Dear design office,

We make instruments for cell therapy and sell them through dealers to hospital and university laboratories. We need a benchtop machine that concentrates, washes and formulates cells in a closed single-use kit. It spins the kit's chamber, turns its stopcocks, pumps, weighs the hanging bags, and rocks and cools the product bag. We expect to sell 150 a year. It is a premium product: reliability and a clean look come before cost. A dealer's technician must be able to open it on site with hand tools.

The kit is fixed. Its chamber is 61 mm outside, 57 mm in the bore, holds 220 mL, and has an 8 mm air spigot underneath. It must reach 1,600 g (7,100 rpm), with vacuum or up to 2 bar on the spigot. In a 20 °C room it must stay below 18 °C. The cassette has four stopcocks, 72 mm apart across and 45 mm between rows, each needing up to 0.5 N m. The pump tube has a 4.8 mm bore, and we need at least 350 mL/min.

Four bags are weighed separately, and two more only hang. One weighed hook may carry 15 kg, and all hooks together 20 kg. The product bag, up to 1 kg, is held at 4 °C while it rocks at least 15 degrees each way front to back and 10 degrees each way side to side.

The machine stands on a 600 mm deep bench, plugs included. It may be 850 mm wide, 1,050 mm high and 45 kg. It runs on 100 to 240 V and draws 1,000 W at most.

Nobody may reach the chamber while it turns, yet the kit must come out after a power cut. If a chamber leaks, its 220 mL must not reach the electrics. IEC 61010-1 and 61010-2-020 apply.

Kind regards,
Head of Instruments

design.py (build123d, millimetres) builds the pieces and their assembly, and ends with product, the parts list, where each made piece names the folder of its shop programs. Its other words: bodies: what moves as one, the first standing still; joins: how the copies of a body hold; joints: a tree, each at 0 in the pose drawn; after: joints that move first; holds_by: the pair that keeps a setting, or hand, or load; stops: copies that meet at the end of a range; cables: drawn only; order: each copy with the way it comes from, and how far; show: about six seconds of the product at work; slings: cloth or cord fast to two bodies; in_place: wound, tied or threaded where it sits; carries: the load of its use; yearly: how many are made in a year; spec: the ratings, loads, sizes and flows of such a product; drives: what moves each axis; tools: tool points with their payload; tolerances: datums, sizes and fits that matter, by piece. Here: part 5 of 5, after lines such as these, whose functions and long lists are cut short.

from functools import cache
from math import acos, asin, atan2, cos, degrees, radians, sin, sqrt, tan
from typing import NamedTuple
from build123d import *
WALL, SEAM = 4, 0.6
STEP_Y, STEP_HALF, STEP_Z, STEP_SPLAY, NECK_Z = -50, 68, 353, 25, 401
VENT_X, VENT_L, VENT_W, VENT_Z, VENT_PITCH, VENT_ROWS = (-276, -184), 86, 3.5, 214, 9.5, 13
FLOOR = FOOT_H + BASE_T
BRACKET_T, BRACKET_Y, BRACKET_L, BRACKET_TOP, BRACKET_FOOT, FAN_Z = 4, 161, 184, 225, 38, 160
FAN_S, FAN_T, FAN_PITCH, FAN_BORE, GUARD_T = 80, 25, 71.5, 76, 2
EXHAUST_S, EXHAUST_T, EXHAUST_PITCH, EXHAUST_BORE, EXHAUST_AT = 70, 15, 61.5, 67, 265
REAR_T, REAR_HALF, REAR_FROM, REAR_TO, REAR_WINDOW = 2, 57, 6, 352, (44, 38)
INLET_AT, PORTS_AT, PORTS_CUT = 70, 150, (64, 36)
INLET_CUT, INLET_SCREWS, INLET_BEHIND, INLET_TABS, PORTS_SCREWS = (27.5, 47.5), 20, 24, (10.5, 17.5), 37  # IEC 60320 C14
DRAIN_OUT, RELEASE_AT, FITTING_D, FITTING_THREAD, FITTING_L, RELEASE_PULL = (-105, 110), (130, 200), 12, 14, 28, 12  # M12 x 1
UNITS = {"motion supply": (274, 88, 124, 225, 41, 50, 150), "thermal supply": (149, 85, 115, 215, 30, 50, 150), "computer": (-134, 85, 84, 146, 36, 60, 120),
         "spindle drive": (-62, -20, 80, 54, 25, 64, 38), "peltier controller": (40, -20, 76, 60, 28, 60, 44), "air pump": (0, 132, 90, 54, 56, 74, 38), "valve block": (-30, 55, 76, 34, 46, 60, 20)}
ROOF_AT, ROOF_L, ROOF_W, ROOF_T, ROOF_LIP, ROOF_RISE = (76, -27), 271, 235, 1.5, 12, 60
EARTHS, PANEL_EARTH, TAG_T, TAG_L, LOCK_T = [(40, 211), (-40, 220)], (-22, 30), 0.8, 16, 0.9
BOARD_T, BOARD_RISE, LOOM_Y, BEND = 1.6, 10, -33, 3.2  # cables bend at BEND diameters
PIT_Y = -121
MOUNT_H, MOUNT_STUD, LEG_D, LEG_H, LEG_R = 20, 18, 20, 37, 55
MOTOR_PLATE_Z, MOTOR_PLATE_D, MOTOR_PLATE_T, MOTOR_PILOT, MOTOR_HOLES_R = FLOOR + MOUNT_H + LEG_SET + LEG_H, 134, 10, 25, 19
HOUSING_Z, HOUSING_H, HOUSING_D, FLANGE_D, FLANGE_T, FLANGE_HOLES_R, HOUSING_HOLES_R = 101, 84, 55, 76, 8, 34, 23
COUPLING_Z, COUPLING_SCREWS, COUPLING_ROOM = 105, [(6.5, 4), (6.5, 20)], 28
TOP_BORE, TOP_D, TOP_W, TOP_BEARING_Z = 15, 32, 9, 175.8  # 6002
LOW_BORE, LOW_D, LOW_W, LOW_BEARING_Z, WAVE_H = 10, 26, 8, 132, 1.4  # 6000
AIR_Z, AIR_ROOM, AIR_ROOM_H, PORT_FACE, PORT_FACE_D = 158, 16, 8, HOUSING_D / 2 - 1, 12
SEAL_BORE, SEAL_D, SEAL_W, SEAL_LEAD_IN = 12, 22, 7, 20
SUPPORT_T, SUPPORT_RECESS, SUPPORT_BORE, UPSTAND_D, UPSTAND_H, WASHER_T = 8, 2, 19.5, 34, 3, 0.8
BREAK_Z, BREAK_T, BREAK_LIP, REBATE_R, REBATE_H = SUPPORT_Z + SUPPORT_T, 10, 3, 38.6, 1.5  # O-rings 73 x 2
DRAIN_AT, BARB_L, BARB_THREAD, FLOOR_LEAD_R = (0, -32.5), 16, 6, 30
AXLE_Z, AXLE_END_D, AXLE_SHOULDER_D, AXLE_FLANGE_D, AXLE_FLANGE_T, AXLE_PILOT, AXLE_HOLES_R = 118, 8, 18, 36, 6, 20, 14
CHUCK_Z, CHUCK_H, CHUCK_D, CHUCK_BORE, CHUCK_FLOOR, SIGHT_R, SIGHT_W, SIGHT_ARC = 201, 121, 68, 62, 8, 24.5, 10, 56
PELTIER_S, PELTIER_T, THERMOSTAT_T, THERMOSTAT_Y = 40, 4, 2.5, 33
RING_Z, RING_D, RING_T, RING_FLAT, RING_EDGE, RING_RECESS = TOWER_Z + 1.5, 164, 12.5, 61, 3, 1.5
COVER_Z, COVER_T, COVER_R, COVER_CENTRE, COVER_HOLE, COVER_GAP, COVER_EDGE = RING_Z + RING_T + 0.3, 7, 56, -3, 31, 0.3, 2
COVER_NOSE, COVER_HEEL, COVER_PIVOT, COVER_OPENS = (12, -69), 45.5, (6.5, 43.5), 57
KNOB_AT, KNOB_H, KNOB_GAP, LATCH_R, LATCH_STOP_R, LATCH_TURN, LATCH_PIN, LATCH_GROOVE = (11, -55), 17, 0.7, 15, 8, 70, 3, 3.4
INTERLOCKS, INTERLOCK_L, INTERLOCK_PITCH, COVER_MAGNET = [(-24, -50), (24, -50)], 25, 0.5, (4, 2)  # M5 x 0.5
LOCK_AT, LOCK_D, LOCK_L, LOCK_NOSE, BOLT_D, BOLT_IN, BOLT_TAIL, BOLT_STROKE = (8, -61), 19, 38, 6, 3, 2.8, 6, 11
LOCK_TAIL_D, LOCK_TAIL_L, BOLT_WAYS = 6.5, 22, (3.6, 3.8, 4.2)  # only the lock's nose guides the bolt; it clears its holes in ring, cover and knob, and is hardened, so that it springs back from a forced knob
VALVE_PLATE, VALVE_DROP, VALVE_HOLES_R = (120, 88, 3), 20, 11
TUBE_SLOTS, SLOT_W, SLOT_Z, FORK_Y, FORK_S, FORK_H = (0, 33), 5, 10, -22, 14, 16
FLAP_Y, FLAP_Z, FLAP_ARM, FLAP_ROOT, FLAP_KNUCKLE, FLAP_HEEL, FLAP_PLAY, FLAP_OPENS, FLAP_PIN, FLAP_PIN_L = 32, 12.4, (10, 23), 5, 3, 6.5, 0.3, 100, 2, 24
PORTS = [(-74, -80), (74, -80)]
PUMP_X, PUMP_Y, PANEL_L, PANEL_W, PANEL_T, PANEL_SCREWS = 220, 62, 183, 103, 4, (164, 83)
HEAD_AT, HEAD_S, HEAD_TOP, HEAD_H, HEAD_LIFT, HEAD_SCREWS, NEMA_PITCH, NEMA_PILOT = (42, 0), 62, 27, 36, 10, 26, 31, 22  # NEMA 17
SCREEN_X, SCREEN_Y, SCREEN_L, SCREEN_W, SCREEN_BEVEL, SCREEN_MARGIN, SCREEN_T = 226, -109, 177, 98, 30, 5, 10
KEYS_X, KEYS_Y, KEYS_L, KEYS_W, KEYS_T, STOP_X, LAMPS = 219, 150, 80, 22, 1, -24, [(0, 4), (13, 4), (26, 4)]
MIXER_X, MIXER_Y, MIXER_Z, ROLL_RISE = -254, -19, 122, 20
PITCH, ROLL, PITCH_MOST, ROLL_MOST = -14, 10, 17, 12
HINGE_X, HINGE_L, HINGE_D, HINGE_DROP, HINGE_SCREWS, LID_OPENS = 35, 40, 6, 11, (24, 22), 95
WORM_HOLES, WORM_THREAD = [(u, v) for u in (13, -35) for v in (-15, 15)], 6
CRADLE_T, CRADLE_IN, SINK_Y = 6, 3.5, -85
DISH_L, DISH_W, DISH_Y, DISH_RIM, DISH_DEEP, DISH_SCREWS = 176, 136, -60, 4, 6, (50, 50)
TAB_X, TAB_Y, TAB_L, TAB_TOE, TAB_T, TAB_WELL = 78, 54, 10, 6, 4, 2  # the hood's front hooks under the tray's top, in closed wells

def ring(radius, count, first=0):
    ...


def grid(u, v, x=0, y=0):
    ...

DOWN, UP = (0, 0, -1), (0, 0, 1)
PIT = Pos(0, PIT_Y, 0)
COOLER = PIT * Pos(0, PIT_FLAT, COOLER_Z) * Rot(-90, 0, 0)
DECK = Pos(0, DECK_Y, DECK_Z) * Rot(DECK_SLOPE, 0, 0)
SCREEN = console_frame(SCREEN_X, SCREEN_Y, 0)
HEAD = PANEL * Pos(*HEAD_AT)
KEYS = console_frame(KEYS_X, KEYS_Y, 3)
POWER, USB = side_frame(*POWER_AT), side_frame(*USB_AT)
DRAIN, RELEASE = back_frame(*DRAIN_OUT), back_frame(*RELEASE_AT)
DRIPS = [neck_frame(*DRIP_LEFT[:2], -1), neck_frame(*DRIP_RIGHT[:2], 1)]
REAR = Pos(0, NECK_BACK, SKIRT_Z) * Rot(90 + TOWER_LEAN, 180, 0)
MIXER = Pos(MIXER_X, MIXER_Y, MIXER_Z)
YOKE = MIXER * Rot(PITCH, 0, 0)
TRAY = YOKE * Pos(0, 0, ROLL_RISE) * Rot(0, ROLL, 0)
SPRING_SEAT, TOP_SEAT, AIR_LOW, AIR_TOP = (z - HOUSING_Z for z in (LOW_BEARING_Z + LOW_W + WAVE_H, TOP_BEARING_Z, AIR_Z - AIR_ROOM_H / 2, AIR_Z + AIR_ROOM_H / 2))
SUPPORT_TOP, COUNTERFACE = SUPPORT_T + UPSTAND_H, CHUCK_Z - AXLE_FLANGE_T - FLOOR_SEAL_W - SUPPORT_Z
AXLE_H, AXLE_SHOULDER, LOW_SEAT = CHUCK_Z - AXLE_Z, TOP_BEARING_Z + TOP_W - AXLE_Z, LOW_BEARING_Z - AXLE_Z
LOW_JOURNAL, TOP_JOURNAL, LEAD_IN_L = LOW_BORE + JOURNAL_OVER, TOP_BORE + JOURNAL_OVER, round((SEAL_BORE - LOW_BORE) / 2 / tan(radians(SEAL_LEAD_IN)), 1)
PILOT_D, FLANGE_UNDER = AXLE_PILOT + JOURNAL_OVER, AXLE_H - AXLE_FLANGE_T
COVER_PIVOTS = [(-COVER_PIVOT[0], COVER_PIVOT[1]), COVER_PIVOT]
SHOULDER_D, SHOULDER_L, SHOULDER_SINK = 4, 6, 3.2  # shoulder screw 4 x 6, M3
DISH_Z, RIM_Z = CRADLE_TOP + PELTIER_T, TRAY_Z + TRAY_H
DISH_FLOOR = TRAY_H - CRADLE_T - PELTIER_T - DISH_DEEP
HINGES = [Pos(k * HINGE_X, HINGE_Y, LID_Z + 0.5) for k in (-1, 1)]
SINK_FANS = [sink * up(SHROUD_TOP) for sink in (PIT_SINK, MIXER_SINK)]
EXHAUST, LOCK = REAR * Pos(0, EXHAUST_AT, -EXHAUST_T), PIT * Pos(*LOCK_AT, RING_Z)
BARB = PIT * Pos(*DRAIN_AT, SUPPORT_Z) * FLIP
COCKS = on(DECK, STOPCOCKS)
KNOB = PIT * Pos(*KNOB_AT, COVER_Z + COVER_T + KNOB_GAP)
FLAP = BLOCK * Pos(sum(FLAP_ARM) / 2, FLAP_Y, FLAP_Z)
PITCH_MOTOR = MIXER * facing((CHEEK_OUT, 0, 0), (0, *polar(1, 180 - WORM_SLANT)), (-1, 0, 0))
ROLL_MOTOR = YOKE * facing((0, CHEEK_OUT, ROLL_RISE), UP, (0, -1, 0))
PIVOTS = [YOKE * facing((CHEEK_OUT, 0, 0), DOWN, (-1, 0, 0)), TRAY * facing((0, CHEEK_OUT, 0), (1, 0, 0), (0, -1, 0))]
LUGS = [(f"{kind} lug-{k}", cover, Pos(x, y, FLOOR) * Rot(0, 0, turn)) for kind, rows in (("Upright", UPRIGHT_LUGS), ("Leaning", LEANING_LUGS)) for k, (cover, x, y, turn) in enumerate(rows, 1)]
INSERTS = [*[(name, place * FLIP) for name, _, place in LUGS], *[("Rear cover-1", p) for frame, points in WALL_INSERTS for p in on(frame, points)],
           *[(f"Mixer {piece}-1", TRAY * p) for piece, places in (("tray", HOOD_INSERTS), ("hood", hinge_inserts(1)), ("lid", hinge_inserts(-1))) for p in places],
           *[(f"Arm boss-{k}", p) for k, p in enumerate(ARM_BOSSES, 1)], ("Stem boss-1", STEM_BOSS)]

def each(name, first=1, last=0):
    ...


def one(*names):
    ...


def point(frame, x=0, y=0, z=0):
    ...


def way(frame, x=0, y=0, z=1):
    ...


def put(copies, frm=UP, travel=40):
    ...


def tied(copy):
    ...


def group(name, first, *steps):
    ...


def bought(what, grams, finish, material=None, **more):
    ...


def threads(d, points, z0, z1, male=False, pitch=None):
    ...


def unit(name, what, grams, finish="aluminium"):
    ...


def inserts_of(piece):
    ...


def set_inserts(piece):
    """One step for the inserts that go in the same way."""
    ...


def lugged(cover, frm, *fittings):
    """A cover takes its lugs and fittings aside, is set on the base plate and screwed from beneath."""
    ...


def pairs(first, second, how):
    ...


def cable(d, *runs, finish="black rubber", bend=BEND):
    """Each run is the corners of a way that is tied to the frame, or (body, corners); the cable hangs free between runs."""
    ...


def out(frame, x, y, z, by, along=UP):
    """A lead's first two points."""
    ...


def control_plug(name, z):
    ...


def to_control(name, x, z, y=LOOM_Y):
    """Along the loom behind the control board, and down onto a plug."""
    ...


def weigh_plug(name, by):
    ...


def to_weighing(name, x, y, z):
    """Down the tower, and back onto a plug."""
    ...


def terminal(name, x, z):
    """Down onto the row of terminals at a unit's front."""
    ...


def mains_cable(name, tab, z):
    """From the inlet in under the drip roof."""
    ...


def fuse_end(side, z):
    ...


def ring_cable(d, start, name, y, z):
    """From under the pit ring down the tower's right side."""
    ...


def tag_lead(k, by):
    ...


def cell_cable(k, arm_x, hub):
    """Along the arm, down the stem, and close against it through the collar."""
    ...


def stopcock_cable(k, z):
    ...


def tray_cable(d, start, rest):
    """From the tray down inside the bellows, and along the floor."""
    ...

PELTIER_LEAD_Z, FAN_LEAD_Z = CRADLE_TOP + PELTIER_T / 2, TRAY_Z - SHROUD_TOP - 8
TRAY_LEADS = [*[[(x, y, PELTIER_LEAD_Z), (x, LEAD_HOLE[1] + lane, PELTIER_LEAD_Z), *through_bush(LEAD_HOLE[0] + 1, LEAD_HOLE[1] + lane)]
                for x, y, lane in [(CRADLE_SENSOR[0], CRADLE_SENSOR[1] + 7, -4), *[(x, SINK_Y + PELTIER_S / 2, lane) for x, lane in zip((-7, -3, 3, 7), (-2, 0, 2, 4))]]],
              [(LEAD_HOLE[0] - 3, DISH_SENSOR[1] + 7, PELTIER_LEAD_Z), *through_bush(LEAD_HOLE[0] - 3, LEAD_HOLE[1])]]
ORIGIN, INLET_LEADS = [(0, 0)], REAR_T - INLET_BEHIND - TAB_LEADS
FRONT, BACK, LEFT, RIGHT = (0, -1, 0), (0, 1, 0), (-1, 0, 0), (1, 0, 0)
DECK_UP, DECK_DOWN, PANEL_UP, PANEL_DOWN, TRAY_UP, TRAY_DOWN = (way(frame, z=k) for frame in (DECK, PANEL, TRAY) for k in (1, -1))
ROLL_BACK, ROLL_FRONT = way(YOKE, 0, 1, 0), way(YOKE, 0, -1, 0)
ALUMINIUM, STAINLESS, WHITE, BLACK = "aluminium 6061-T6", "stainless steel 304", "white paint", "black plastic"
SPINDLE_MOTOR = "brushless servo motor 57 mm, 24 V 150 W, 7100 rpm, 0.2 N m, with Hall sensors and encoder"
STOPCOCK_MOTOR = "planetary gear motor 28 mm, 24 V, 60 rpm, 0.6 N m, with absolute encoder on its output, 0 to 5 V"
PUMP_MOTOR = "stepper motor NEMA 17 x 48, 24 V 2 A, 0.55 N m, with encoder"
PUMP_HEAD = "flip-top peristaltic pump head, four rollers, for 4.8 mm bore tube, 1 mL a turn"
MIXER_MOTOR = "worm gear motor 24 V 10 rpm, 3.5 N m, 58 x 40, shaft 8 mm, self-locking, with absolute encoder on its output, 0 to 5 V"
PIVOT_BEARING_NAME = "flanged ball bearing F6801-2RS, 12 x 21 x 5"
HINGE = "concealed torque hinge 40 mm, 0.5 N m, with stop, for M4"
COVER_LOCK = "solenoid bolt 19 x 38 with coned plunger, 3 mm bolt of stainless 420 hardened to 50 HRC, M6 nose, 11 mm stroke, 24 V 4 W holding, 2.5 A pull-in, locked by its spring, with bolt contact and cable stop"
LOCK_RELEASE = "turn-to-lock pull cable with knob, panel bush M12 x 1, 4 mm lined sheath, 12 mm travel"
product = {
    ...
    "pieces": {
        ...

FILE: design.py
        "Pivot bearing outer": bought(PIVOT_BEARING_NAME, 4, "steel"),
        "Pivot bearing inner": bought(PIVOT_BEARING_NAME, 2, "steel"),
        "Pivot shim": bought("shim ring DIN 988 12 x 15 x 0.8", 0.4, "steel"),
        "Preload washer": bought("wave spring washer for bearing 6000, 25.6 x 21.4 x 0.3, 2.8 high when free, 40 N at 1.4", 0.4, "steel", "spring steel", flexible=True),
        "Circlip": bought("shaft circlip DIN 471 10 x 1, groove 9.6 x 1.1", 0.4, "blackened steel", "spring steel", flexible=True),
        "Seal circlip": bought("bore circlip DIN 472 22 x 1, groove 23 x 1.1", 1, "blackened steel", "spring steel", flexible=True),
        "Thrust washer": bought("PTFE washer 6.1 x 10 x 0.3", 0.1, "white plastic", "PTFE"),
        "Cover sleeve": bought("stainless spacer sleeve 6 x 4.2 x 5", 0.6, "stainless steel", "stainless steel 303"),
        "Shoulder screw": bought("shoulder screw 4 x 6, M3, stainless", 1.7, "stainless steel", threads=threads(3, ORIGIN, -SHOULDER_L, -SHOULDER_L - 7, True)),
        "Board standoff": bought("brass board spacer M3 x 10, stud 6, tapped 8 deep", 2, "brass", threads=threads(3, ORIGIN, 0, -6, True) + threads(3, ORIGIN, BOARD_RISE, BOARD_RISE - 8)),
        "Valve standoff": bought("brass spacer M4 x 20, stud 6, tapped 8 deep", 7, "brass", threads=threads(4, ORIGIN, 0, -6, True) + threads(4, ORIGIN, VALVE_DROP, VALVE_DROP - 8)),
        "Roof standoff": bought("brass spacer M4 x 60, stud 6, tapped 8 deep", 21, "brass", threads=threads(4, ORIGIN, 0, -6, True) + threads(4, ORIGIN, ROOF_RISE, ROOF_RISE - 8)),
        "Button nut": bought("panel nut M16 x 1", 3, "brass", threads=threads(16, ORIGIN, 0, 3, pitch=1)),
        "Interlock nut": {"bought": "ISO4035 M5x0.5"},
        "Cable bush": bought("nylon cable bush for a 16 mm hole, bore 13", 0.6, BLACK, "PA6"),
        "Cable saddle": bought("self-adhesive cable tie mount 12.5 x 12.5 x 3.2", 0.4, "white plastic", "PA6"),
        "Hose barb": bought("hose barb M6 for 5 mm bore hose", 3, "stainless steel", "stainless steel 316", threads=threads(6, ORIGIN, 0, -BARB_THREAD, True)),
        "Drain coupling": bought("self-closing panel coupling M12 x 1, with barb for 5 mm bore hose", 5, "white plastic", "acetal (POM)",
                                 threads=threads(FITTING_D, ORIGIN, 0, -FITTING_THREAD, True, 1)),
        "Inlet boot": bought("insulating boot for a switched and fused IEC inlet", 16, "black rubber", "rubber EPDM"),
        "Duct tie": bought("cable tie 3.6 x 300, nylon, 180 N", 1, "white plastic", "PA6", flexible=True),
        "Dish seal": bought("elastic MS polymer sealant, from the cartridge", 5, "white rubber", "rubber"),
        "Port nut": {"bought": "ISO4035 M8x1"},
        "Foot": bought("rubber foot 38 x 25 with steel washer, for M6", 28, "black rubber"),
        "Rubber mount": bought("anti-vibration mount 20 x 20, 55 Shore A, two studs M6 x 18", 24, "black rubber",
                               threads=threads(6, ORIGIN, 0, -MOUNT_STUD, True) + threads(6, ORIGIN, MOUNT_H, MOUNT_H + MOUNT_STUD, True)),

        **{f"{side} trim strip": bought("self-adhesive rubber trim tape 5 x 0.6, cut from the roll", 3, "#2c2c2e rubber", "rubber EPDM") for side in ("Left", "Right", "Rear")},
        "Bellows": bought("pleated bellows of coated fabric, 172 x 272, with self-adhesive hook-and-loop flanges", 120, "white fabric", "fabric"),
        "Air duct": bought("pleated duct of coated fabric, 74 bore, 105 long when drawn out, with plain cuffs", 30, "black fabric", "fabric"),
        "Ring gasket": bought("soft closed-cell sponge cord 5.5 x 10, cut from the roll and butt-joined to a ring", 4, "#c8c8c8 foam", "foam"),
        "Fan baffle": bought("self-adhesive foam tape 5 x 10, cut from the roll", 1, "black foam", "foam"),
        **{name: bought("self-adhesive EPDM T-section seal 14 x 6, cut from the roll", grams, "#c8c8c8 rubber", "rubber EPDM")
           for name, grams in (("Left seam seal", 8), ("Right seam seal", 22), ("Front side seal", 9), ("Rear side seal", 17))},
        **{f"{end} air seal": bought("rotary shaft seal 12 x 22 x 7, one sprung PTFE lip, for vacuum and 2 bar", 4, "black rubber", "rubber FKM") for end in ("Lower", "Upper")},
        "Floor seal": bought("V-ring V-18A, for shafts of 17.5 to 19, fitted width 4.5, lip greased", 1, "black rubber", "rubber FKM"),
        "Deck seal": bought("rotary shaft seal 8 x 20 x 5, type A", 2, "black rubber", "rubber NBR"),
        "Coupling": bought("bellows coupling 20 x 24 with clamping hubs, bores 8 and 8, 1 N m", 14, "aluminium",
                           threads=[{"male": False, "d": 2.5, "pitch": 0.45, "from": [x, 0.4, z], "to": [x, 7, z]} for x, z in COUPLING_SCREWS]),
        "Air fitting": bought("push-in fitting M5 with sealing ring, for 4 mm tube", 4, "nickel", threads=threads(5, ORIGIN, 0, -4, True)),
        "Spindle motor": bought(SPINDLE_MOTOR, 570, "black paint", threads=threads(4, ring(MOTOR_HOLES_R, 4, 45), 0, -8)),
        "Spindle motor rotor": bought(SPINDLE_MOTOR, 29, "steel"),
        "Stopcock motor": bought(STOPCOCK_MOTOR, 170, "steel", threads=threads(3, ring(VALVE_HOLES_R, 4, 45), 0, -5)),
        "Stopcock motor shaft": bought(STOPCOCK_MOTOR, 6, "steel"),
        "Pump motor": bought(PUMP_MOTOR, 390, "black paint", threads=threads(3, grid(NEMA_PITCH, NEMA_PITCH), 0, -4.5)),
        "Pump motor shaft": bought(PUMP_MOTOR, 10, "steel"),
        "Pump head": bought(PUMP_HEAD, 70, "white plastic", threads=threads(3, [(k * HEAD_SCREWS, 0) for k in (-1, 1)], 0, 7)),
        "Pump head top": bought(PUMP_HEAD, 25, "white plastic"),
        "Pump rotor": bought(PUMP_HEAD, 25, BLACK),
        "Mixer motor": bought(MIXER_MOTOR, 390, "steel", threads=threads(4, WORM_HOLES, 0, -WORM_THREAD)),
        "Mixer motor shaft": bought(MIXER_MOTOR, 19, "steel"),
        "Hinge fixed leaf": bought(HINGE, 14, "stainless steel"),
        "Hinge moving leaf": bought(HINGE, 11, "stainless steel"),
        "Fan": bought("axial fan 80 x 80 x 25, 24 V 6 W, 110 m3/h, 130 Pa", 90, BLACK),
        "Fan guard": bought("finger guard for 80 mm fan", 8, BLACK, "PA6"),
        "Exhaust fan": bought("axial fan 70 x 70 x 15, 24 V 3 W, 60 m3/h", 47, BLACK),
        "Fuse holder": bought("covered chassis fuse holder with 5 x 20 fuse, T3.15A", 8, BLACK, "PA6"),
        "Peltier element": bought("Peltier element 40 x 40 x 4, 24 V 5 A, sealed", 25, "white ceramic"),
        "Temperature sensor": bought("self-adhesive Pt1000 surface temperature sensor with 70 C thermal cut-out", 2, BLACK),
        "Motion supply": unit("motion supply", "enclosed power supply 24 V 600 W, 25 A, 100 to 240 V in, with terminal cover, 225 x 124 x 41", 980),
        "Thermal supply": unit("thermal supply", "enclosed power supply 24 V 350 W, 14.6 A, 100 to 240 V in, with terminal cover, 215 x 115 x 30", 760),
        "Computer": unit("computer", "fanless embedded computer 24 V 25 W, with RS-232, 146 x 84 x 36", 520, "black paint"),
        "Spindle drive": unit("spindle drive", "brushless servo drive 24 V, 10 A continuous, 20 A peak, with RS-232, safe-stop input, standstill contact and brake chopper", 200, "black paint"),
        "Peltier controller": unit("peltier controller", "two-channel Peltier controller 24 V, 2 x 10 A, with RS-232, current limits and hot-side inputs", 190),
        "Air pump": unit("air pump", "diaphragm pump for pressure and vacuum, 24 V 12 W, 2 bar, 6 L/min", 420, BLACK),
        "Valve block": unit("valve block", "manifold with three 3/2 solenoid valves 24 V 2 W, filter and pressure sensor, for 4 mm tube", 210),
        "Earth terminal": bought("uninsulated crimp ring tag for M4 and 1.5 mm2", 1, "tin"),
        "Mains inlet": bought("IEC appliance inlet with switch and fuse, C14, 10 A, screwed", 30, BLACK, "PA6"),
        "Port module": bought("panel port module, four USB A and two RJ45 sockets", 60, BLACK),
        "USB socket": bought("panel USB A socket with rubber flap, M16", 18, "#b4b6b8 plastic", threads=threads(16, ORIGIN, 0, -22, True, 1)),
        "Touchscreen": bought("8 inch capacitive touchscreen 24 V 8 W, with bonding tape", 380, "#16253c plastic"),
        "Power button": bought("push button M16, momentary, with lit ring, 24 V", 18, "stainless steel", threads=threads(16, ORIGIN, 0, -18, True, 1)),
        "Stop button": bought("stop push button M16, latching, two break contacts, 24 V 2 A", 14, "#c8202a plastic", threads=threads(16, ORIGIN, 0, -18, True, 1)),
        "Pressure port": bought("line pressure sensor with luer-lock port, M8 x 1, 5 V, -1 to 2 bar", 14, "stainless steel", threads=threads(8, ORIGIN, 0, -16, True, 1)),
        "Optical sensor": bought("optical line sensor, fork for 4.1 mm tube, 5 V", 6, BLACK),
        "Bubble sensor": bought("ultrasonic bubble sensor, fork for 4.1 mm tube, 5 V", 6, BLACK),
        "Level sensor": bought("reflective level sensor 8 mm, 5 V", 2, BLACK),
        "Piston sensor": bought("potted infrared distance sensor 14 x 10 x 5, 5 V, 0.1 ms a reading", 2, BLACK),
        "Leak sensor": bought("potted optical leak sensor 14 x 10 x 5, 5 V", 2, BLACK),
        "Cover interlock": bought("reed switch M5 x 0.5 x 25, make contact, 0.5 A", 3, "stainless steel", threads=threads(5, ORIGIN, 0, -INTERLOCK_L, True, INTERLOCK_PITCH)),
        "Cover lock": bought(COVER_LOCK, 70, "zinc steel", threads=threads(6, ORIGIN, 0, LOCK_NOSE, True)),
        "Lock bolt": bought(COVER_LOCK, 4, "stainless steel", "stainless steel 420"),
        "Lock release": bought(LOCK_RELEASE, 14, "nickel", threads=threads(FITTING_D, ORIGIN, 0, -FITTING_THREAD, True, 1)),
        "Release knob": bought(LOCK_RELEASE, 8, "#c8202a plastic"),
        "Load cell": bought("beam load cell 20 kg, 2 mV/V, 62 x 18 x 16", 45, "aluminium"),
    },
    "bodies": {
        "frame": one("Base plate"),
        "spindle": [*one("Spindle motor rotor", "Coupling", "Axle", "Circlip", "Chuck dowel", "Chuck", "Spigot O-ring", "Grip O-ring", "Floor seal", "Spindle bearing inner", "Lower bearing inner"),
                    *each("Chuck screw", 1, 4), *each("Coupling screw", 1, 2)],
        **{f"stopcock {k}": [f"Stopcock driver-{k}", f"Driver set screw-{k}", f"Stopcock motor shaft-{k}"] for k in range(1, 5)},
        "pump": one("Pump rotor", "Pump motor shaft"),
        "yoke": [*one("Gimbal yoke", "Pivot shaft", "Mixer motor shaft", "Pivot pin"), *each("Pivot bearing inner", 1, 2), *each("Pivot shim", 1, 2), "Mixer motor-2", *each("Pivot bearing outer", 3, 4),
                 *each("Mixer motor screw", 5, 6), *each("Yoke screw", 1, 2)],
        "tray": [*one("Roll hub", "Cradle plate", "Dish insulation", "Mixer dish", "Dish seal", "Mixer tray", "Mixer hood", "Cable bush"), "Pivot shaft-2", "Mixer motor shaft-2",
                 "Pivot pin-2", *each("Pivot bearing inner", 3, 4),
                 *each("Pivot shim", 3, 4), *each("Cradle screw", 1, 2), "Heat sink-2", "Sink shroud-2", "Fan-4", "Duct spigot-2", "Duct tie-2", *each("Fan screw", 13, 16), *each("Mixer sink screw", 1, 2),
                 *each("Peltier element", 2, 3), *each("Temperature sensor", 3, 4),
                 *each("Dish screw", 1, 4), *each("Tray screw", 1, 6), *each("Hood screw", 1, 3), *inserts_of("Mixer tray"), *inserts_of("Mixer hood"),
                 *each("Hinge fixed leaf", 1, 2), *each("Hinge screw", 1, 4),
                 *each("Lid magnet", 1, 2)],
        "lid": [*one("Mixer lid", "Tube seal"), *inserts_of("Mixer lid"), *each("Hinge moving leaf", 1, 2), *each("Hinge screw", 5, 8), *each("Lid magnet", 3, 4)],
        "left cover": one("Left pit cover", "Latch pin", "Cover magnet"),
        "right cover": ["Right pit cover-1", "Latch pin-2", "Latch washer-1", "Cover magnet-2"],
        "latch": one("Latch knob", "Shoulder screw"),
        "bolt": one("Lock bolt"),
        "release": one("Release knob"),
        "flap": one("Sensor flap"),
        "pump top": one("Pump head top"),
    },
    "joins": [
        *[[f"Insert-{k}", host, "press"] for k, (host, _) in enumerate(INSERTS, 1)],  # knurled and melted in
        *pairs(each("Ring insert", 1, 3), one("Pit ring"), "press"),  # knurled and melted in
        *pairs(each("Cable saddle", 1, 6), one(*["Base plate"] * 5, "Pole post"), "glue"),
        *pairs(each("Clinch nut", 1, 4), one("Pole post"), "press"),
        *pairs(one("Spindle bearing inner", "Lower bearing inner", "Chuck dowel"), one("Axle"), "press"),
        *pairs(one("Lower air seal", "Upper air seal", "Floor seal", "Inlet boot"), one("Bearing housing", "Bearing housing", "Axle", "Mains inlet"), "press"),
        *pairs(one("Axle", "Spindle motor rotor"), one("Coupling"), "clamp"),
        *pairs(one("Piston sensor", "Leak sensor", "Pit jacket", "Fan baffle"), one("Support plate", "Support plate", "Pit", "Fan bracket"), "glue"),
        *pairs(each("Temperature sensor", 1, 4), one("Pit", "Heat sink", "Mixer dish", "Cradle plate"), "glue"),
        *pairs([*each("Cover magnet", 1, 2), "Stem collar-1"], one("Left pit cover", "Right pit cover", "Pole stem"), "glue"),
        ["Ring gasket-1", "Pit ring-1", "press"],
        *pairs(each("Latch pin", 1, 2), one("Left pit cover", "Right pit cover"), "press"),
        *[[name, f"{cover} cover-1", "glue"] for name, cover, _ in LUGS],
        *pairs(one("Right trim strip", "Touchscreen", "Left trim strip", "Front side seal"), one("Front cover", "Front cover", "Mixer cover", "Mixer cover"), "glue"),
        *pairs(one("Bellows", "Bellows"), one("Mixer cover", "Cradle plate"), "glue"),  # the tape is stuck on, and the bellows peels off it for service
        *pairs(each("Duct tie", 1, 2), one("Air duct"), "tie"),  # each holds a cuff behind its spigot's bead
        *pairs(one("Mixer dish", "Mixer tray"), one("Dish seal"), "glue"),
        *pairs(one("Key plate", "Cover bumper", "Rear trim strip", "Left seam seal", "Right seam seal", "Rear side seal", "Deck gasket", "Panel gasket"), one("Rear cover"), "glue"),
        *[["Rear cover-1", lamp, "glue"] for lamp in each("Lamp", 1, 3)],
        *pairs(each("Deck seal", 1, 4), one("Valve deck"), "press"),
        *pairs(one("Optical sensor", "Bubble sensor", "Flap pin"), one("Sensor block"), "glue"),
        *pairs(one("Rear catch", "Front catch"), one("Valve deck"), "glue"),  # bedded in silicone, so that no spill passes their wells
        ["Cable bush-1", "Cradle plate-1", "press"],  # it snaps in; its barbs aren't drawn
        *pairs(each("Level sensor", 1, 2), one("Left drip holder", "Right drip holder"), "glue"),
        *pairs([*one("Hub cap", "Stem boss"), *each("Bolt cap", 1, 3), *each("Arm boss", 1, 3)], one("Front pole shell"), "glue"),
        ["Stem spacer-1", "Rear pole shell-1", "glue"],
        *pairs(each("Cheek pin", 1, 4), one("Base plate"), "press"),
        *pairs(each("Pivot pin", 1, 2) * 2, [*one("Gimbal yoke", "Roll hub"), *each("Pivot shaft", 1, 2)], "press"),
        *pairs(each("Pivot bearing outer", 1, 4), [*each("Pitch cheek", 1, 2), *one("Gimbal yoke", "Gimbal yoke")], "press"),
        # A retaining compound takes up the play of these fits, which reverse at each swing; it lets go under a puller
        *pairs(each("Pivot bearing inner", 1, 4) + each("Mixer motor shaft", 1, 2), [f"Pivot shaft-{k}" for k in (1, 1, 2, 2, 1, 2)], "glue"),
        *pairs(each("Lid magnet", 1, 4) + one("Tube seal"), one("Mixer tray", "Mixer tray", "Mixer lid", "Mixer lid", "Mixer lid"), "glue"),
    ],
    "joints": [
        {"name": "spindle", "type": "hinge", "on": "frame", "moves": "spindle", "at": point(PIT, z=TOP_BEARING_Z), "axis": list(UP)},
        *[{"name": f"stopcock {k}", "type": "hinge", "on": "frame", "moves": f"stopcock {k}", "at": point(p), "axis": DECK_UP} for k, p in enumerate(COCKS, 1)],
        {"name": "pump", "type": "hinge", "on": "frame", "moves": "pump", "at": point(HEAD), "axis": PANEL_UP},
        {"name": "mixer pitch", "type": "hinge", "on": "frame", "moves": "yoke", "at": point(MIXER), "axis": list(RIGHT), "range": [-PITCH_MOST - PITCH, PITCH_MOST - PITCH]},
        {"name": "mixer roll", "type": "hinge", "on": "yoke", "moves": "tray", "at": point(TRAY), "axis": ROLL_BACK, "range": [-ROLL_MOST - ROLL, ROLL_MOST - ROLL]},
        {"name": "mixer lid", "type": "hinge", "on": "tray", "moves": "lid", "at": point(TRAY * HINGES[0]), "axis": way(TRAY, -1, 0, 0), "range": [0, LID_OPENS],
         "holds_by": one("Hinge fixed leaf", "Hinge moving leaf")},
        {"name": "cover lock", "type": "slide", "on": "frame", "moves": "bolt", "at": point(LOCK), "axis": list(DOWN), "range": [0, BOLT_STROKE]},
        {"name": "lock release", "type": "slide", "on": "frame", "moves": "release", "at": point(RELEASE), "axis": way(RELEASE), "range": [0, RELEASE_PULL],
         "holds_by": one("Lock release", "Release knob")},
        {"name": "latch", "type": "hinge", "on": "right cover", "moves": "latch", "at": point(KNOB), "axis": list(UP), "range": [0, LATCH_TURN], "after": {"cover lock": BOLT_STROKE},
         "holds_by": one("Latch washer", "Latch knob")},
        *[{"name": f"{side} cover", "type": "hinge", "on": "frame", "moves": f"{side} cover", "at": point(PIT, *pivot, COVER_Z), "axis": list(axis), "range": [0, COVER_OPENS],
           "after": {"cover lock": BOLT_STROKE, "latch": LATCH_TURN}, "holds_by": "hand"} for side, pivot, axis in zip(("left", "right"), COVER_PIVOTS, (DOWN, UP))],
        {"name": "pump top", "type": "slide", "on": "frame", "moves": "pump top", "at": point(HEAD, 0, 20, 8), "axis": way(HEAD, 0, 1, 0), "range": [0, HEAD_LIFT],
         "holds_by": one("Pump head", "Pump head top")},
        {"name": "sensor flap", "type": "hinge", "on": "frame", "moves": "flap", "at": point(FLAP), "axis": list(LEFT), "range": [0, FLAP_OPENS], "holds_by": "hand"},
    ],
    "stops": [
        {"joint": "mixer lid", "at": 0, "between": one("Mixer lid", "Mixer tray")},
        {"joint": "mixer lid", "at": LID_OPENS, "between": one("Hinge moving leaf", "Hinge fixed leaf")},
        *[{"joint": "latch", "at": angle, "between": ["Latch knob-1", "Latch pin-2"]} for angle in (0, LATCH_TURN)],
        *[{"joint": f"{side.lower()} cover", "at": COVER_OPENS, "between": one(f"{side} pit cover", "Cover bumper")} for side in ("Left", "Right")],
        *[{"joint": f"{side.lower()} cover", "at": 0, "between": [f"{side} pit cover-1", "Cover sleeve-3"]} for side in ("Left", "Right")],
        *[{"joint": "sensor flap", "at": angle, "between": one("Sensor flap", "Sensor block")} for angle in (0, FLAP_OPENS)],
    ],
    "drives": [
        {"joint": "spindle", "by": one("Spindle motor", "Spindle motor rotor"), "rated": 0.2, "peak": 0.5, "speed": 7100 * 6},
        *[{"joint": f"stopcock {k}", "by": [f"Stopcock motor-{k}", f"Stopcock motor shaft-{k}"], "rated": 0.6, "peak": 1.2, "speed": 60 * 6} for k in range(1, 5)],
        {"joint": "pump", "by": one("Pump motor", "Pump motor shaft"), "rated": 0.25, "peak": 0.45, "speed": 405 * 6},
        {"joint": "cover lock", "by": one("Cover lock", "Lock bolt"), "rated": 4, "peak": 8, "speed": 200},
        # The worms lock themselves; there is no separate brake
        *[{"joint": joint, "by": [f"Mixer motor-{k}", f"Mixer motor shaft-{k}"], "rated": 3.5, "peak": 7, "speed": 10 * 6, "brake": True} for k, joint in enumerate(("mixer pitch", "mixer roll"), 1)],
    ],
    "tools": [{"on": "Mixer dish-1", "at": point(TRAY, 0, DISH_Y, DISH_Z + DISH_FLOOR), "payload_kg": 1}],
    "slings": [["Bellows-1", "frame", "tray"], ["Air duct-1", "frame", "tray"]],
    # Mains, 100 to 240 V, 10 A at most: inlet with T10A fuse and two-pole switch, a three-core cable to each supply; base plate and rear panel have earth screws of their own.
    # Motion rail, 24 V 25 A from the motion supply: spindle drive (7.7 A rated, 19.4 A peak); computer with touchscreen (1.4 A) behind its own T3.15A fuse.
    #   The spindle motor has one cable of 3 x 2.5 mm2 for its phases, and one for Hall sensors and encoder.
    # Thermal rail, 24 V 14.6 A from the thermal supply: control board (6 A) and Peltier controller (6.9 A), which gives each element 3.3 A at most: channel 1 the pit's, channel 2 the mixer's two.
    #   Each channel has a Pt1000 with cut-out on its cold side and another on its hot side.
    # Motor rail, 24 V 5 A on the control board behind the stop relay: six DRV8871 bridges for stopcocks 1 to 4 (limited to 0.7 A) and mixer pitch and roll (1.2 A);
    #   a DRV8452 for the pump (2 A rms a phase, 2.8 A peak); MOSFETs for air pump and three valves. Each motor's cable also carries its encoder; the six absolute ones go to analogue inputs. The worms brake the mixer; no brake needs an output.
    # Logic rail, 5 V 1 A on the control board: microcontroller, encoders, lamps. Each of the five fans, and every other thin 24 V lead, has a resettable fuse.
    # RS-232 links from the control board: computer, spindle drive, Peltier controller; a 5 V serial link to the weighing board. The power button wakes the computer.
    # The stop button breaks the relay's coil with one contact. Its other contact, both cover switches and the lock's bolt contact lie in series in the spindle drive's safe-stop input,
    #   with no processor between; when it drops, the drive brakes. The lock's coil is fed through the drive's standstill contact, so it opens only at rest.
    #   A MOSFET gives the coil 2.5 A for 0.2 s and then holds it with 4 W, behind a 750 mA resettable fuse. Without power, the knob in the back wall draws the bolt by its cable.
    # Weighing board, 24 V 0.1 A from the control board: four load cells, two pressure ports, optical, bubble, level, piston and leak sensors.
    # Air, 4 mm tube: the air pump's outlet and inlet to the valve block, which joins one to the rotary union in the bearing housing and the other to its filter.
    # An 8 mm hose falls from the pit to the self-closing coupling in the back wall, where a waste bag is plugged on; without one, a leak stays in the sealed pit, unless air pressure drives it over the rim.
    # As soon as the leak sensor is wet, the control board stops spindle and air pump, and vents the spigot through the valve block.
    # Cables are tied to the loom post, the saddles and each other; the ties and the inlet's own links aren't drawn
    "cables": [
        *[mains_cable(*row) for row in zip(("thermal supply", "motion supply"), INLET_TABS, (77, 84))],
        cable(2.5, [point(REAR, 0, INLET_AT - 14, INLET_LEADS), *tag_lead(0, EARTHS[0][0] - TAG_L)[::-1]], finish="green rubber"),
        cable(2.5, [*tag_lead(1, 8), *tag_lead(2, 8)[::-1]], finish="green rubber"),
        cable(7, [*terminal("motion supply", -20, 84)[::-1], (-10, -17.5, 84), *terminal("spindle drive", 25, 84)], finish="red rubber"),
        cable(3, [*terminal("motion supply", 0, 76)[::-1], *fuse_end(1, 76)], finish="red rubber"),
        cable(3, [*fuse_end(-1, 68)[::-1], (215, -36, 68), (84, -36, 68), (74, 28, 68), (-70, 28, 68), *terminal("computer", 30, 76)], finish="red rubber"),
        cable(4.5, [*terminal("thermal supply", 20, 74)[::-1], (169, -54, 74), (300, -54, 74), *control_plug("power", 74)], finish="red rubber"),
        cable(6, [*terminal("thermal supply", -30, 74)[::-1], (88, -15.5, 74), *terminal("peltier controller", 27, 74)], finish="red rubber"),
        *[cable(d, [*out(PIT, -28.5, 0, z, 33.5 - u, LEFT), *terminal("spindle drive", u, z)]) for d, u, z in ((7, -24.5, 83), (5, -12, 75))],
        *[stopcock_cable(k, z) for k, z in zip(range(1, 5), (124, 129, 134, 139))],
        cable(4, [*out(HEAD, 0, 0, -PANEL_T - 60, 16, DOWN), (control_plug("pump", 0)[0][0], 60, 120), *control_plug("pump", 120)]),
        cable(3.5, [*out(PITCH_MOTOR, -92, 0, -16.5, 17, LEFT), (-183, 72, 45), (-183, -2, 45), (-112, -2, 45), (-112, -2, 114), *to_control("pitch", -112, 114)]),
        cable(3.5, ("yoke", [*out(ROLL_MOTOR, -20, 0, -33, 13, DOWN), point(ROLL_MOTOR, -20, 30, -46)]),
              [(MIXER_X - 50, 62, 60), (MIXER_X - 50, 62, 40), (MIXER_X - 30, 88, 40), (-180, 88, 40), (-180, 4, 40), (-118, 4, 40), (-118, 4, 119), *to_control("roll", -118, 119)]),
        *[tray_cable(1.8, lead, [(-120, 2.5 * k - 61.5, FLOOR + 6), (-120, 2.5 * k - 61.5, 61 + 2 * k), (-90, -50, 61 + 2 * k), *terminal("peltier controller", 4 * k - 30, 61 + 2 * k)])
          for k, lead in enumerate(TRAY_LEADS)],
        tray_cable(2.5, [(FAN_S / 2, SINK_Y, FAN_LEAD_Z), (55, SINK_Y, FAN_LEAD_Z), (58, SINK_Y, FAN_LEAD_Z - 12)], [(-126, -96, FLOOR + 6), (-126, -96, 80), *to_control("fan 4", -126, 80)]),
        *[cable(2.5, [(x, BRACKET_Y + 16, FAN_Z - FAN_S / 2), (x, BRACKET_Y + 16, z), (-100, BRACKET_Y + 16, z), *to_control(f"fan {k}", -100, z)]) for k, x, z in zip((1, 2), VENT_X, (84, 88))],
        cable(2.5, [*out(SINK_FANS[0], 28, FAN_S / 2, 14, 60, BACK), (28, LOOM_Y, 140), *to_control("fan 3", 28, 92)]),
        cable(2.5, [*out(EXHAUST, -EXHAUST_S / 2, 0, 5, 20, LEFT), (68, 196, 270), (68, 196, 116), *to_control("fan 5", 68, 116)]),
        *[cable(2, [*out(COOLER, x, y, PELTIER_T / 2, reach - x, RIGHT), point(COOLER, reach, 90, PELTIER_T / 2), *terminal("peltier controller", u, 130)], finish=colour)
          for x, y, reach, u, colour in ((5, THERMOSTAT_Y, 50, -7, "black rubber"), (PELTIER_S / 2, 1.3, 54, -2, "black rubber"), (PELTIER_S / 2, -1.3, 58, 3, "red rubber"),
                                         (5, -THERMOSTAT_Y, 62, 8, "black rubber"))],
        ring_cable(3, out(LOCK, LOCK_D / 2, 0, 6 - LOCK_L, 30, RIGHT), "lock", -147, 76),
        ring_cable(2.5, [*out(PIT, *INTERLOCKS[0], RING_Z + RING_T - 0.3 - INTERLOCK_L, 8.7, DOWN), (-20, -198, 307), (35, -198, 307)], "cover 1", -155, 68),
        ring_cable(2.5, out(PIT, *INTERLOCKS[1], RING_Z + RING_T - 0.3 - INTERLOCK_L, 8.7, DOWN), "cover 2", -151, 72),
        cable(4, [*out(LOCK, 0, 0, -LOCK_L - LOCK_TAIL_L, 68, DOWN), (88, PIT_Y + LOCK_AT[1], 200), (88, 60, 200), *out(RELEASE, 0, 0, -FITTING_L, 60, DOWN)[::-1]], bend=9),
        cable(8, [*out(BARB, 0, 0, BARB_L, 29), (-92, PIT_Y + DRAIN_AT[1], 136), (-92, -10, 131), (-92, 110, 116), *out(DRAIN, 0, 0, -FITTING_L, 25, DOWN)[::-1]], finish="clear"),
        *[cable(4, [(x, UNITS["air pump"][1] - 20, z), (x, UNITS["valve block"][1], z), (UNITS["valve block"][0] + port, UNITS["valve block"][1], z)], finish="blue plastic")
          for x, z, port in ((22, 70, 24), (32, 44, 38))],
        cable(4, [(UNITS["valve block"][0] - 4, 55, FLOOR + 46), (UNITS["valve block"][0] - 4, 55, AIR_Z), (0, -20, AIR_Z), (0, PIT_Y + PORT_FACE + 16, AIR_Z)], finish="blue plastic"),
        cable(2.5, [(-20, UNITS["air pump"][1] - 18, 58), (-20, 96, 58), (-20, 96, 96), *to_control("air pump", -20, 96)]),
        cable(3, [(UNITS["valve block"][0] - 24, 55, FLOOR + 46), (UNITS["valve block"][0] - 24, 55, 100), (-44, 30, 100), *to_control("valves", -44, 100)]),
        cable(3, [*terminal("spindle drive", 0, 104)[::-1], (60, -30, 104), *to_control("spindle", 100, 104, -58)]),
        cable(3, [*terminal("peltier controller", 17, 82)[::-1], *to_control("peltier", 100, 82, -54)]),
        cable(3, [*terminal("computer", 17, 108)[::-1], *to_control("computer", -80, 108)]),
        cable(3, [*weigh_plug("link", 70)[::-1], (-12, 20, 111), *to_control("weighing", -12, 111, -36)]),
        cable(5, [*out(SCREEN, -60, 30, -WALL - SCREEN_T, 20, DOWN), (120, -10, 145), (-100, -10, 145), *terminal("computer", 11, 145)]),
        cable(5, [*out(REAR, 20, PORTS_AT, REAR_T - 22, 16.5, DOWN), (-112, 198.6, 171), (-112, 100, 171), *terminal("computer", 4, 130)]),
        cable(4, [*out(USB, 0, 0, -22, 20, DOWN), (300, 28, 155), (-80, 28, 155), *terminal("computer", 23, 155)]),
        cable(2.5, [*out(POWER, 0, 0, -28, 14, DOWN), *control_plug("button", 68)]),
        cable(3, [*out(KEYS, STOP_X, 0, KEYS_T - 28, 70, DOWN), (217, -20, 142), *control_plug("keys", 98)]),
        *[cable(1, [*out(KEYS, x + leg, y, -WALL - 5, 88, DOWN), (x / 5 + leg / 2 + 220, -20, 142),
                    *[(u + x / 5 + leg / 2 + 2.5, v, w) for u, v, w in control_plug("keys", 98)]]) for x, y in LAMPS for leg in (-1.25, 1.25)],
        cell_cable(1, (-215, -170), [(-120, 803), (-86, 786), (-80, 740)]),
        cell_cable(2, (), [(-110, 806), (-82, 790), (-76, 740)]),
        cell_cable(3, (90,), [(0, 792), (-46, 786), (-48, 740)]),
        cell_cable(4, (250, 190, 130, 70), [(0, 788), (-42, 782), (-44, 740)]),
        *[cable(2.5, [*out(DECK, x, y, -24, 30, DOWN), *to_weighing(f"pressure {k}", x / 4, 56, 270)]) for k, (x, y) in enumerate(PORTS, 1)],
        *[cable(2.5, [(x, FORK_Y, STEP_Z + 0.2), (x, FORK_Y, 325), *to_weighing(name, x / 2 + 8, 40, 300)]) for name, x in zip(("optical", "bubble"), TUBE_SLOTS)],
        *[cable(2, [*out(frame, 0, 0, 0.2, 24, DOWN), *to_weighing(f"level {k}", x, 60, 230)]) for k, frame, x in zip((1, 2), DRIPS, (-26, 62))],
        *[cable(1.5, [point(PIT, x, 0, BREAK_Z), point(PIT, x, 0, 176), *to_weighing(name, x, 20, 176)]) for name, x in (("piston", FLOOR_LEAD_R), ("leak", -FLOOR_LEAD_R))],
    ],
    "order": [
        {"put": one("Base plate")},
        put(each("Foot", 1, 5), DOWN), put(each("Foot screw", 1, 5), DOWN),
        put([*each("Cheek pin", 1, 4), *each("Cable saddle", 1, 5), "Duct spigot-1"]), put(each("Spigot screw", 1, 4)),
        group("post", "Pole post-1", put([*each("Clinch nut", 1, 4), "Cable saddle-6"], FRONT), put(each("Board standoff", 7, 10), FRONT), put(one("Weighing board"), FRONT),
              put(each("Board screw", 7, 10), FRONT)),
        put(["@post"]), put(each("Post screw", 1, 4)),
        put(one("Motion supply", "Thermal supply", "Computer", "Spindle drive", "Peltier controller", "Air pump", "Valve block"), UP, 400), put(each("Unit screw", 1, 28), DOWN),
        put(each("Earth terminal", 1, 2)), put(each("Earth washer", 1, 2)), put(each("Earth screw", 1, 2)), put(one("Loom post")), put(each("Loom post screw", 1, 2)),
        put(each("Board standoff", 1, 6)), put(one("Control board")), put(each("Board screw", 1, 6)),
        put([*each("Roof standoff", 1, 4), *each("Neck pillar", 1, 2), "Fuse holder-1"]), put(each("Pillar screw", 1, 2), DOWN), put(one("Fuse holder screw")),
        put(one("Drip roof")), put(each("Roof screw", 1, 4)),

        group("floor", "Support plate-1", put(one("Piston sensor", "Leak sensor")), put(one("Hose barb"), DOWN)),
        group("cartridge", "Axle-1", put(one("Chuck dowel")), put(one("Floor seal"), DOWN, 100), put(["@floor"], DOWN, 100), put(one("Spindle bearing outer", "Spindle bearing inner"), DOWN, 80)),
        group("chuck", "Chuck-1", put(one("Grip O-ring"))),
        group("break", "Thermal break-1", put(one("Pit O-ring"), DOWN), put(["Pit O-ring-2"])),
        group("pit sink", "Heat sink-1", put(["Temperature sensor-2"], FRONT)),
        group("pit", "Pit-1", put(one("Pit jacket"), DOWN, 130), put(one("Cooler insulation"), BACK), put(one("Peltier element", "Temperature sensor"), BACK),
              put(["@pit sink"], BACK), put(one("Sink shroud"), BACK), put(each("Pit sink screw", 1, 2), BACK),
              put(["Fan-3"], BACK), put(one("Fan guard"), BACK), put(each("Fan screw", 9, 12), BACK)),
        *[group(f"mount {k}", f"Rubber mount-{k}", put([f"Leg nut-{k}"])) for k in (1, 2, 3)],
        group("motor", "Motor plate-1", put(one("Spindle motor", "Spindle motor rotor"), DOWN), put(each("Spindle motor screw", 1, 4)), put(one("Coupling")),
              put(one("Coupling screw"), FRONT), put(each("Leg", 1, 3), DOWN), put(each("Leg screw", 1, 3)), put([f"@mount {k}" for k in (1, 2, 3)], DOWN)),
        group("centrifuge", "Bearing housing-1", put(one("Upper air seal")), put(["Seal circlip-2"]), put(one("Lower air seal"), DOWN, 70), put(one("Seal circlip"), DOWN, 70),
              put(one("Air fitting"), BACK), put(["@cartridge"], UP, 90),
              put(each("Sealing washer", 1, 4)), put(each("Support screw", 1, 4)),
              put(one("Preload washer"), DOWN, 60), put(one("Lower bearing outer", "Lower bearing inner"), DOWN, 60), put(one("Circlip"), DOWN, 60),
              put(one("Spigot O-ring")), put(["@chuck"]), put(each("Chuck screw", 1, 4), UP, 140),
              # Here the rotor is spun in its own bearings and balanced to G 2.5 in two planes, on the chuck's lands
              put(["@break"], UP, 150), put(["@pit"], UP, 150), put(each("Pit screw", 1, 4), DOWN),
              put(["@motor"], DOWN), put(each("Housing screw", 1, 4), DOWN), put(["Coupling screw-2"], FRONT, 60)),
        put(["@centrifuge"], UP, 80), put(each("Mount nut", 1, 3), DOWN),

        group("roll axis", "Gimbal yoke-1", put(["Pivot bearing outer-3", "Pivot bearing inner-3"], ROLL_FRONT, 12), put(["Pivot bearing outer-4", "Pivot bearing inner-4"], ROLL_BACK, 12),
              put(one("Roll hub"), way(YOKE)), put(each("Pivot shim", 3, 4), way(YOKE)), put(["Pivot shaft-2"], ROLL_FRONT, 70), put(["Pivot pin-2"], way(PIVOTS[1], 1, 0, 0)),
              put(["Mixer motor-2", "Mixer motor shaft-2"], ROLL_BACK), put(each("Mixer motor screw", 5, 6), ROLL_FRONT, 15), put(each("Yoke screw", 1, 2), ROLL_FRONT, 15)),
        group("pitch drive", "Pitch cheek-1", put(one("Pivot bearing outer", "Pivot bearing inner"), LEFT), put(one("Mixer motor", "Mixer motor shaft"), RIGHT), put(each("Mixer motor screw", 1, 4), LEFT)),
        group("idle cheek", "Pitch cheek-2", put(["Pivot bearing outer-2", "Pivot bearing inner-2"], RIGHT)),
        group("gimbal", "@roll axis", put(one("Pivot shaft"), LEFT, 70), put(one("Pivot pin"), way(PIVOTS[0], 1, 0, 0)), put(one("Pivot shim"), RIGHT), put(["Pivot shim-2"], LEFT),
              put(["@pitch drive"], RIGHT), put(["@idle cheek"], LEFT)),
        put(["@gimbal"]), put(each("Cheek screw", 1, 4), DOWN),

        group("fans", "Fan bracket-1", put(each("Fan", 1, 2), BACK), put(each("Fan screw", 1, 8), BACK), put(one("Fan baffle"), FRONT)),
        put(["@fans"]), put(each("Bracket screw", 1, 3)),
        *lugged("Rear", UP, *set_inserts("Rear cover"), put(one("USB socket"), way(USB)), put(["Button nut-2"], way(USB, z=-1)), put(one("Key plate"), way(KEYS)), put(one("Stop button"), way(KEYS)),
                put(["Button nut-3", *each("Lamp", 1, 3)], way(KEYS, z=-1)), put(each("Pressure port", 1, 2), DECK_UP), put(each("Port nut", 1, 2), DECK_DOWN), put(one("Cover bumper"), FRONT),
                put(one("Rear side seal"), LEFT), put(one("Left seam seal", "Right seam seal"), FRONT), put(one("Deck gasket"), DECK_UP), put(one("Panel gasket"), PANEL_UP),
                put(one("Lock release", "Release knob"), way(RELEASE)), put(one("Drain coupling"), way(DRAIN)), put(each("Fitting nut", 1, 2), way(DRAIN, z=-1))),
        put(each("Neck screw", 1, 2)),
        # With their screws slack, the three legs are turned until the pit's rim stands 3 +-0.3 over the rear cover's, and are locked

        # Front and mixer covers are still off, so that a hand reaches both boards and plugs in each unit as it goes on
        group("pump", "Pump panel-1", put(one("Pump motor", "Pump motor shaft"), PANEL_DOWN), put(each("Pump motor screw", 1, 4), PANEL_UP),
              put(one("Pump head", "Pump head top", "Pump rotor"), PANEL_UP), put(each("Pump head screw", 1, 2), PANEL_DOWN)),
        put(["@pump"], PANEL_UP, 80), put(each("Panel screw", 1, 4), PANEL_UP),
        group("left holder", "Left drip holder-1", put(one("Level sensor"), way(DRIPS[0], z=-1))),
        group("right holder", "Right drip holder-1", put(["Level sensor-2"], way(DRIPS[1], z=-1)), put(each("Holder cheek screw", 1, 2), way(DRIPS[1], -1, 0, 0))),
        put(["@left holder"], way(DRIPS[0])), put(each("Holder screw", 1, 2), way(DRIPS[0])), put(["@right holder"], way(DRIPS[1])), put(each("Holder screw", 3, 4), way(DRIPS[1])),
        group("valve motors", "Valve motor plate-1", *[put([f"Stopcock motor-{k}", f"Stopcock motor shaft-{k}"], DECK_DOWN) for k in range(1, 5)], put(each("Stopcock motor screw", 1, 16), DECK_UP),
              put(each("Stopcock driver", 1, 4), DECK_UP), put(each("Driver set screw", 1, 4), RIGHT, 10)),
        group("deck", "Valve deck-1", put(each("Deck seal", 1, 4), DECK_UP), put(each("Valve standoff", 1, 4), DECK_DOWN), put(["@valve motors"], DECK_DOWN),
              put(each("Valve plate screw", 1, 4), DECK_DOWN), put(one("Rear catch", "Front catch"), DECK_UP), put(each("Catch screw", 1, 6), DECK_UP)),
        put(["@deck"], DECK_UP, 130), put(each("Deck screw", 1, 4), DECK_UP),
        group("sensors", "Sensor block-1", put(one("Optical sensor", "Bubble sensor"), DOWN), put(one("Sensor flap")), put(one("Flap pin"), RIGHT, 90)),
        put(["@sensors"]), put(each("Block screw", 1, 2)),

        *[group(f"hook {k}", f"Hook-{k}", put([f"Hook nut-{k}"])) for k in range(1, 7)],

        group("front shell", "Front pole shell-1", put([*each("Arm boss", 1, 3), "Stem boss-1"], BACK), put(inserts_of("Arm boss") + inserts_of("Stem boss"), BACK),
              put(one("Hub cap") + each("Bolt cap", 1, 3), FRONT)),
        group("rear shell", "Rear pole shell-1", put(one("Stem spacer"), FRONT)),
        group("pole", "Pole beam-1", put(one("Pole stem"), FRONT), put(each("Hub bolt", 1, 3), FRONT), put([*each("Load cell", 1, 4), "Hook bar-1"], FRONT), put(each("Cell screw", 1, 10), FRONT),
              put([f"@hook {k}" for k in range(1, 7)], DOWN), put(each("Hook nut", 7, 12)),
              put(one("Stem collar"), DOWN, 210), put(["@rear shell"], BACK), put(["@front shell"], FRONT), put([*each("Shell screw", 1, 3), "Stem screw-1"], BACK)),
        put(["@pole"], UP, 210), put(each("Stem bolt", 1, 4), BACK, 60),
        group("rear panel", "Rear panel-1", put(one("Mains inlet", "Port module"), way(REAR)),
              put([*each("Inlet screw", 1, 2), *each("Socket screw", 1, 2), *each("Exhaust screw", 1, 4), "Earth screw-3"], way(REAR)),
              *[put(copies, way(REAR, z=-1)) for copies in (["Earth terminal-3", "Exhaust fan-1", "Inlet boot-1"], ["Earth washer-3"], ["Earth nut-1", *each("Socket nut", 1, 4), *each("Exhaust nut", 1, 4)])]),
        put(["@rear panel"], way(REAR)), put(each("Rear screw", 1, 8), way(REAR)),

        put(one("Air duct"), UP, 120), tied("Duct tie-1"),
        *lugged("Mixer", UP, put(one("Front side seal"), RIGHT), put(one("Tube guide")), put(one("Guide screw"))),
        put(one("Bellows"), UP, 120),
        group("cradle", "Cradle plate-1", put(["Heat sink-2", "Cable bush-1"], TRAY_DOWN), put(["Sink shroud-2"], TRAY_DOWN), put(each("Mixer sink screw", 1, 2), TRAY_DOWN),
              put(["Fan-4"], TRAY_DOWN), put(["Duct spigot-2"], TRAY_DOWN), put(each("Fan screw", 13, 16), TRAY_DOWN), put(["Temperature sensor-4"], TRAY_UP)),
        put(["@cradle"], TRAY_UP, 80), put(each("Cradle screw", 1, 2), TRAY_UP),
        tied("Duct tie-2"),  # the bellows lies folded down on the bay, and is lifted to the cradle afterwards
        put(one("Dish insulation"), TRAY_UP), put(["Peltier element-2"], TRAY_UP), put(["Peltier element-3"], TRAY_UP),
        group("dish", "Mixer dish-1", put(["Temperature sensor-3"], TRAY_DOWN)),
        put(["@dish"], TRAY_UP), put(each("Dish screw", 1, 4), TRAY_UP),
        group("tray", "Mixer tray-1", *set_inserts("Mixer tray"), put(each("Lid magnet", 1, 2), TRAY_UP)),
        put(["@tray"], TRAY_UP), put(each("Tray screw", 1, 6), TRAY_UP), {"put": one("Dish seal"), "in_place": "poured"},
        group("lid", "Mixer lid-1", *set_inserts("Mixer lid"), put([*each("Lid magnet", 3, 4), "Tube seal-1"], TRAY_DOWN),
              *[put([f"Hinge fixed leaf-{k}", f"Hinge moving leaf-{k}"], ROLL_BACK) for k in (1, 2)], put(each("Hinge screw", 5, 8), TRAY_DOWN)),
        group("hood", "Mixer hood-1", *set_inserts("Mixer hood"), put(["@lid"], ROLL_FRONT), put(each("Hinge screw", 1, 4), TRAY_DOWN)),
        {"put": ["@hood"], "path": [way(TRAY, 0, TAB_TOE + 0.5, 0), way(TRAY, z=40)]}, put(each("Hood screw", 1, 3), ROLL_BACK, 20),

        *lugged("Front", FRONT, put(one("Touchscreen"), way(SCREEN, z=-1), 20), put(one("Power button"), way(POWER)), put(one("Button nut"), way(POWER, z=-1))),
        # The release cable and the plugs for lock and interlocks are drawn up through the tower's opening; the ring then comes straight down on its gasket
        group("ring", "Pit ring-1", put(one("Ring gasket"), DOWN), put(each("Ring insert", 1, 3)), put(each("Cover interlock", 1, 2), DOWN), put(each("Interlock nut", 1, 2), DOWN),
              put(one("Cover lock", "Lock bolt"), DOWN)),
        put(["@ring"], UP, 70), put(each("Ring screw", 1, 4)), put(each("Cover sleeve", 1, 3)), put(each("Thrust washer", 1, 2)),
        group("left cover", "Left pit cover-1", put(one("Latch pin")), put(one("Cover magnet"), DOWN)),
        group("right cover", "Right pit cover-1", put(["Latch pin-2", "Latch washer-1"]), put(["Shoulder screw-1", "Cover magnet-2"], DOWN)),
        put(["@left cover"]), put(["@right cover"]), put(each("Sleeve screw", 1, 3)),
        put(one("Latch knob")),  # its screw is tightened with the cover swung open
        put(one("Right trim strip", "Rear trim strip"), RIGHT, 260), put(one("Left trim strip"), LEFT, 260),
    ],
    "show": [
        {"move": {"cover lock": BOLT_STROKE}, "seconds": 0.2},
        {"move": {"latch": LATCH_TURN, "mixer pitch": -PITCH, "mixer roll": -ROLL}, "seconds": 0.5},
        {"move": {"left cover": COVER_OPENS, "right cover": COVER_OPENS, "mixer lid": 80, "sensor flap": FLAP_OPENS, "pump top": HEAD_LIFT}, "seconds": 1},
        {"move": {"left cover": 0, "right cover": 0, "mixer lid": 0, "sensor flap": 0, "pump top": 0}, "seconds": 0.9},
        {"move": {"latch": 0, "stopcock 1": 90, "stopcock 2": -90, "stopcock 3": 180, "stopcock 4": 90}, "seconds": 0.5},
        {"move": {"cover lock": 0}, "seconds": 0.2},
        {"move": {"spindle": 1440, "pump": 540, "mixer pitch": PITCH_MOST - PITCH - 2, "mixer roll": 2 - ROLL_MOST - ROLL}, "seconds": 1, "steady": True},
        {"move": {"spindle": 2880, "pump": 1080, "mixer pitch": 0, "mixer roll": -2 * ROLL, "stopcock 1": 180, "stopcock 3": 90}, "seconds": 1, "steady": True},
        {"move": {"spindle": 4320, "pump": 1620, "mixer pitch": -2 * PITCH, "mixer roll": 0, "stopcock 2": 0, "stopcock 4": 180}, "seconds": 1, "steady": True},
        {"move": {"spindle": 5040, "pump": 1800, "mixer pitch": 0, "stopcock 1": 0, "stopcock 3": 0, "stopcock 4": 0}, "seconds": 0.9},
    ],
    "carries": [{"on": ["Hook-4"], "newtons": 147}, {"on": ["Hook-2"], "newtons": 49}, {"on": ["Mixer dish-1"], "newtons": 10}],
    "tolerances": {
        "Bearing housing": {"general": "ISO 2768-mK", "datums": [[0, HOUSING_D / 2 + 2, 0], [0, FLANGE_D / 2 - 0.02, FLANGE_T / 2]],
                            "features": [*[{"at": [0, 0, z], "d": d, "size": "H6", "position": 0.03, "ra": 0.8} for z, d in ((TOP_SEAT + TOP_W / 2, TOP_D), (SPRING_SEAT - LOW_W / 2, LOW_D))],
                                         *[{"at": [0, 0, z], "d": SEAL_D, "size": "H8", "position": 0.05, "ra": 1.6} for z in (AIR_LOW - SEAL_W / 2, AIR_TOP + SEAL_W / 2)]]},
        "Support plate": {"general": "ISO 2768-mK", "datums": [[HOUSING_HOLES_R, 0, SUPPORT_RECESS], [HOUSING_D / 2 + 0.03, 0, SUPPORT_RECESS - 0.7]],
                          "features": [{"at": [0, 0, COUNTERFACE - 2], "d": SUPPORT_BORE, "size": "H12", "position": 0.2}]},
        "Axle": {"general": "ISO 2768-mK", "datums": [[AXLE_PILOT / 2 + 1, 0, AXLE_H], [TOP_JOURNAL / 2, 0, AXLE_SHOULDER - 4]],
                 "features": [*[{"at": [d / 2, 0, z], "size": "js5", "ra": 0.4} for d, z in ((TOP_JOURNAL, AXLE_SHOULDER - 4), (LOW_JOURNAL, LOW_SEAT + 4))],
                              {"at": [PILOT_D / 2, 0, AXLE_H + 1], "size": "js5", "position": 0.01, "ra": 0.4}, {"at": [AXLE_END_D / 2, 0, 5], "size": "h6", "ra": 0.8},
                              *[{"at": [d / 2, 0, z], "size": "h8", "ra": 0.2} for d, z in ((SEAL_BORE, AIR_Z - AXLE_Z + 7), (AXLE_SHOULDER_D, FLANGE_UNDER - 4))]]},
        "Chuck": {"general": "ISO 2768-mK", "datums": [[0, AXLE_HOLES_R, 0], [AXLE_PILOT / 2, 0, 1.7]],
                  "features": [{"at": [0, 0, 1.7], "d": AXLE_PILOT, "size": "H6", "ra": 0.8}, {"at": [0, 0, CHUCK_H / 2], "d": CHUCK_BORE, "size": "H8", "position": 0.03, "ra": 1.6}]},
    },
    "spec": {"size": [740, None, 910], "grams": 40000, "volts": 230, "watts": 1000, "hot": {name: 50 for name in each("Peltier element", 1, 3)},
             "loads": [{"on": "Hook-1", "newtons": 147, "way": list(DOWN)}],
             "flows": [{"of": "air", "bar": 2, "in": point(PIT, 0, PORT_FACE + 14, AIR_Z), "out": point(PIT, z=CHUCK_Z + CHUCK_FLOOR - 2), "bore": 2}]},
}
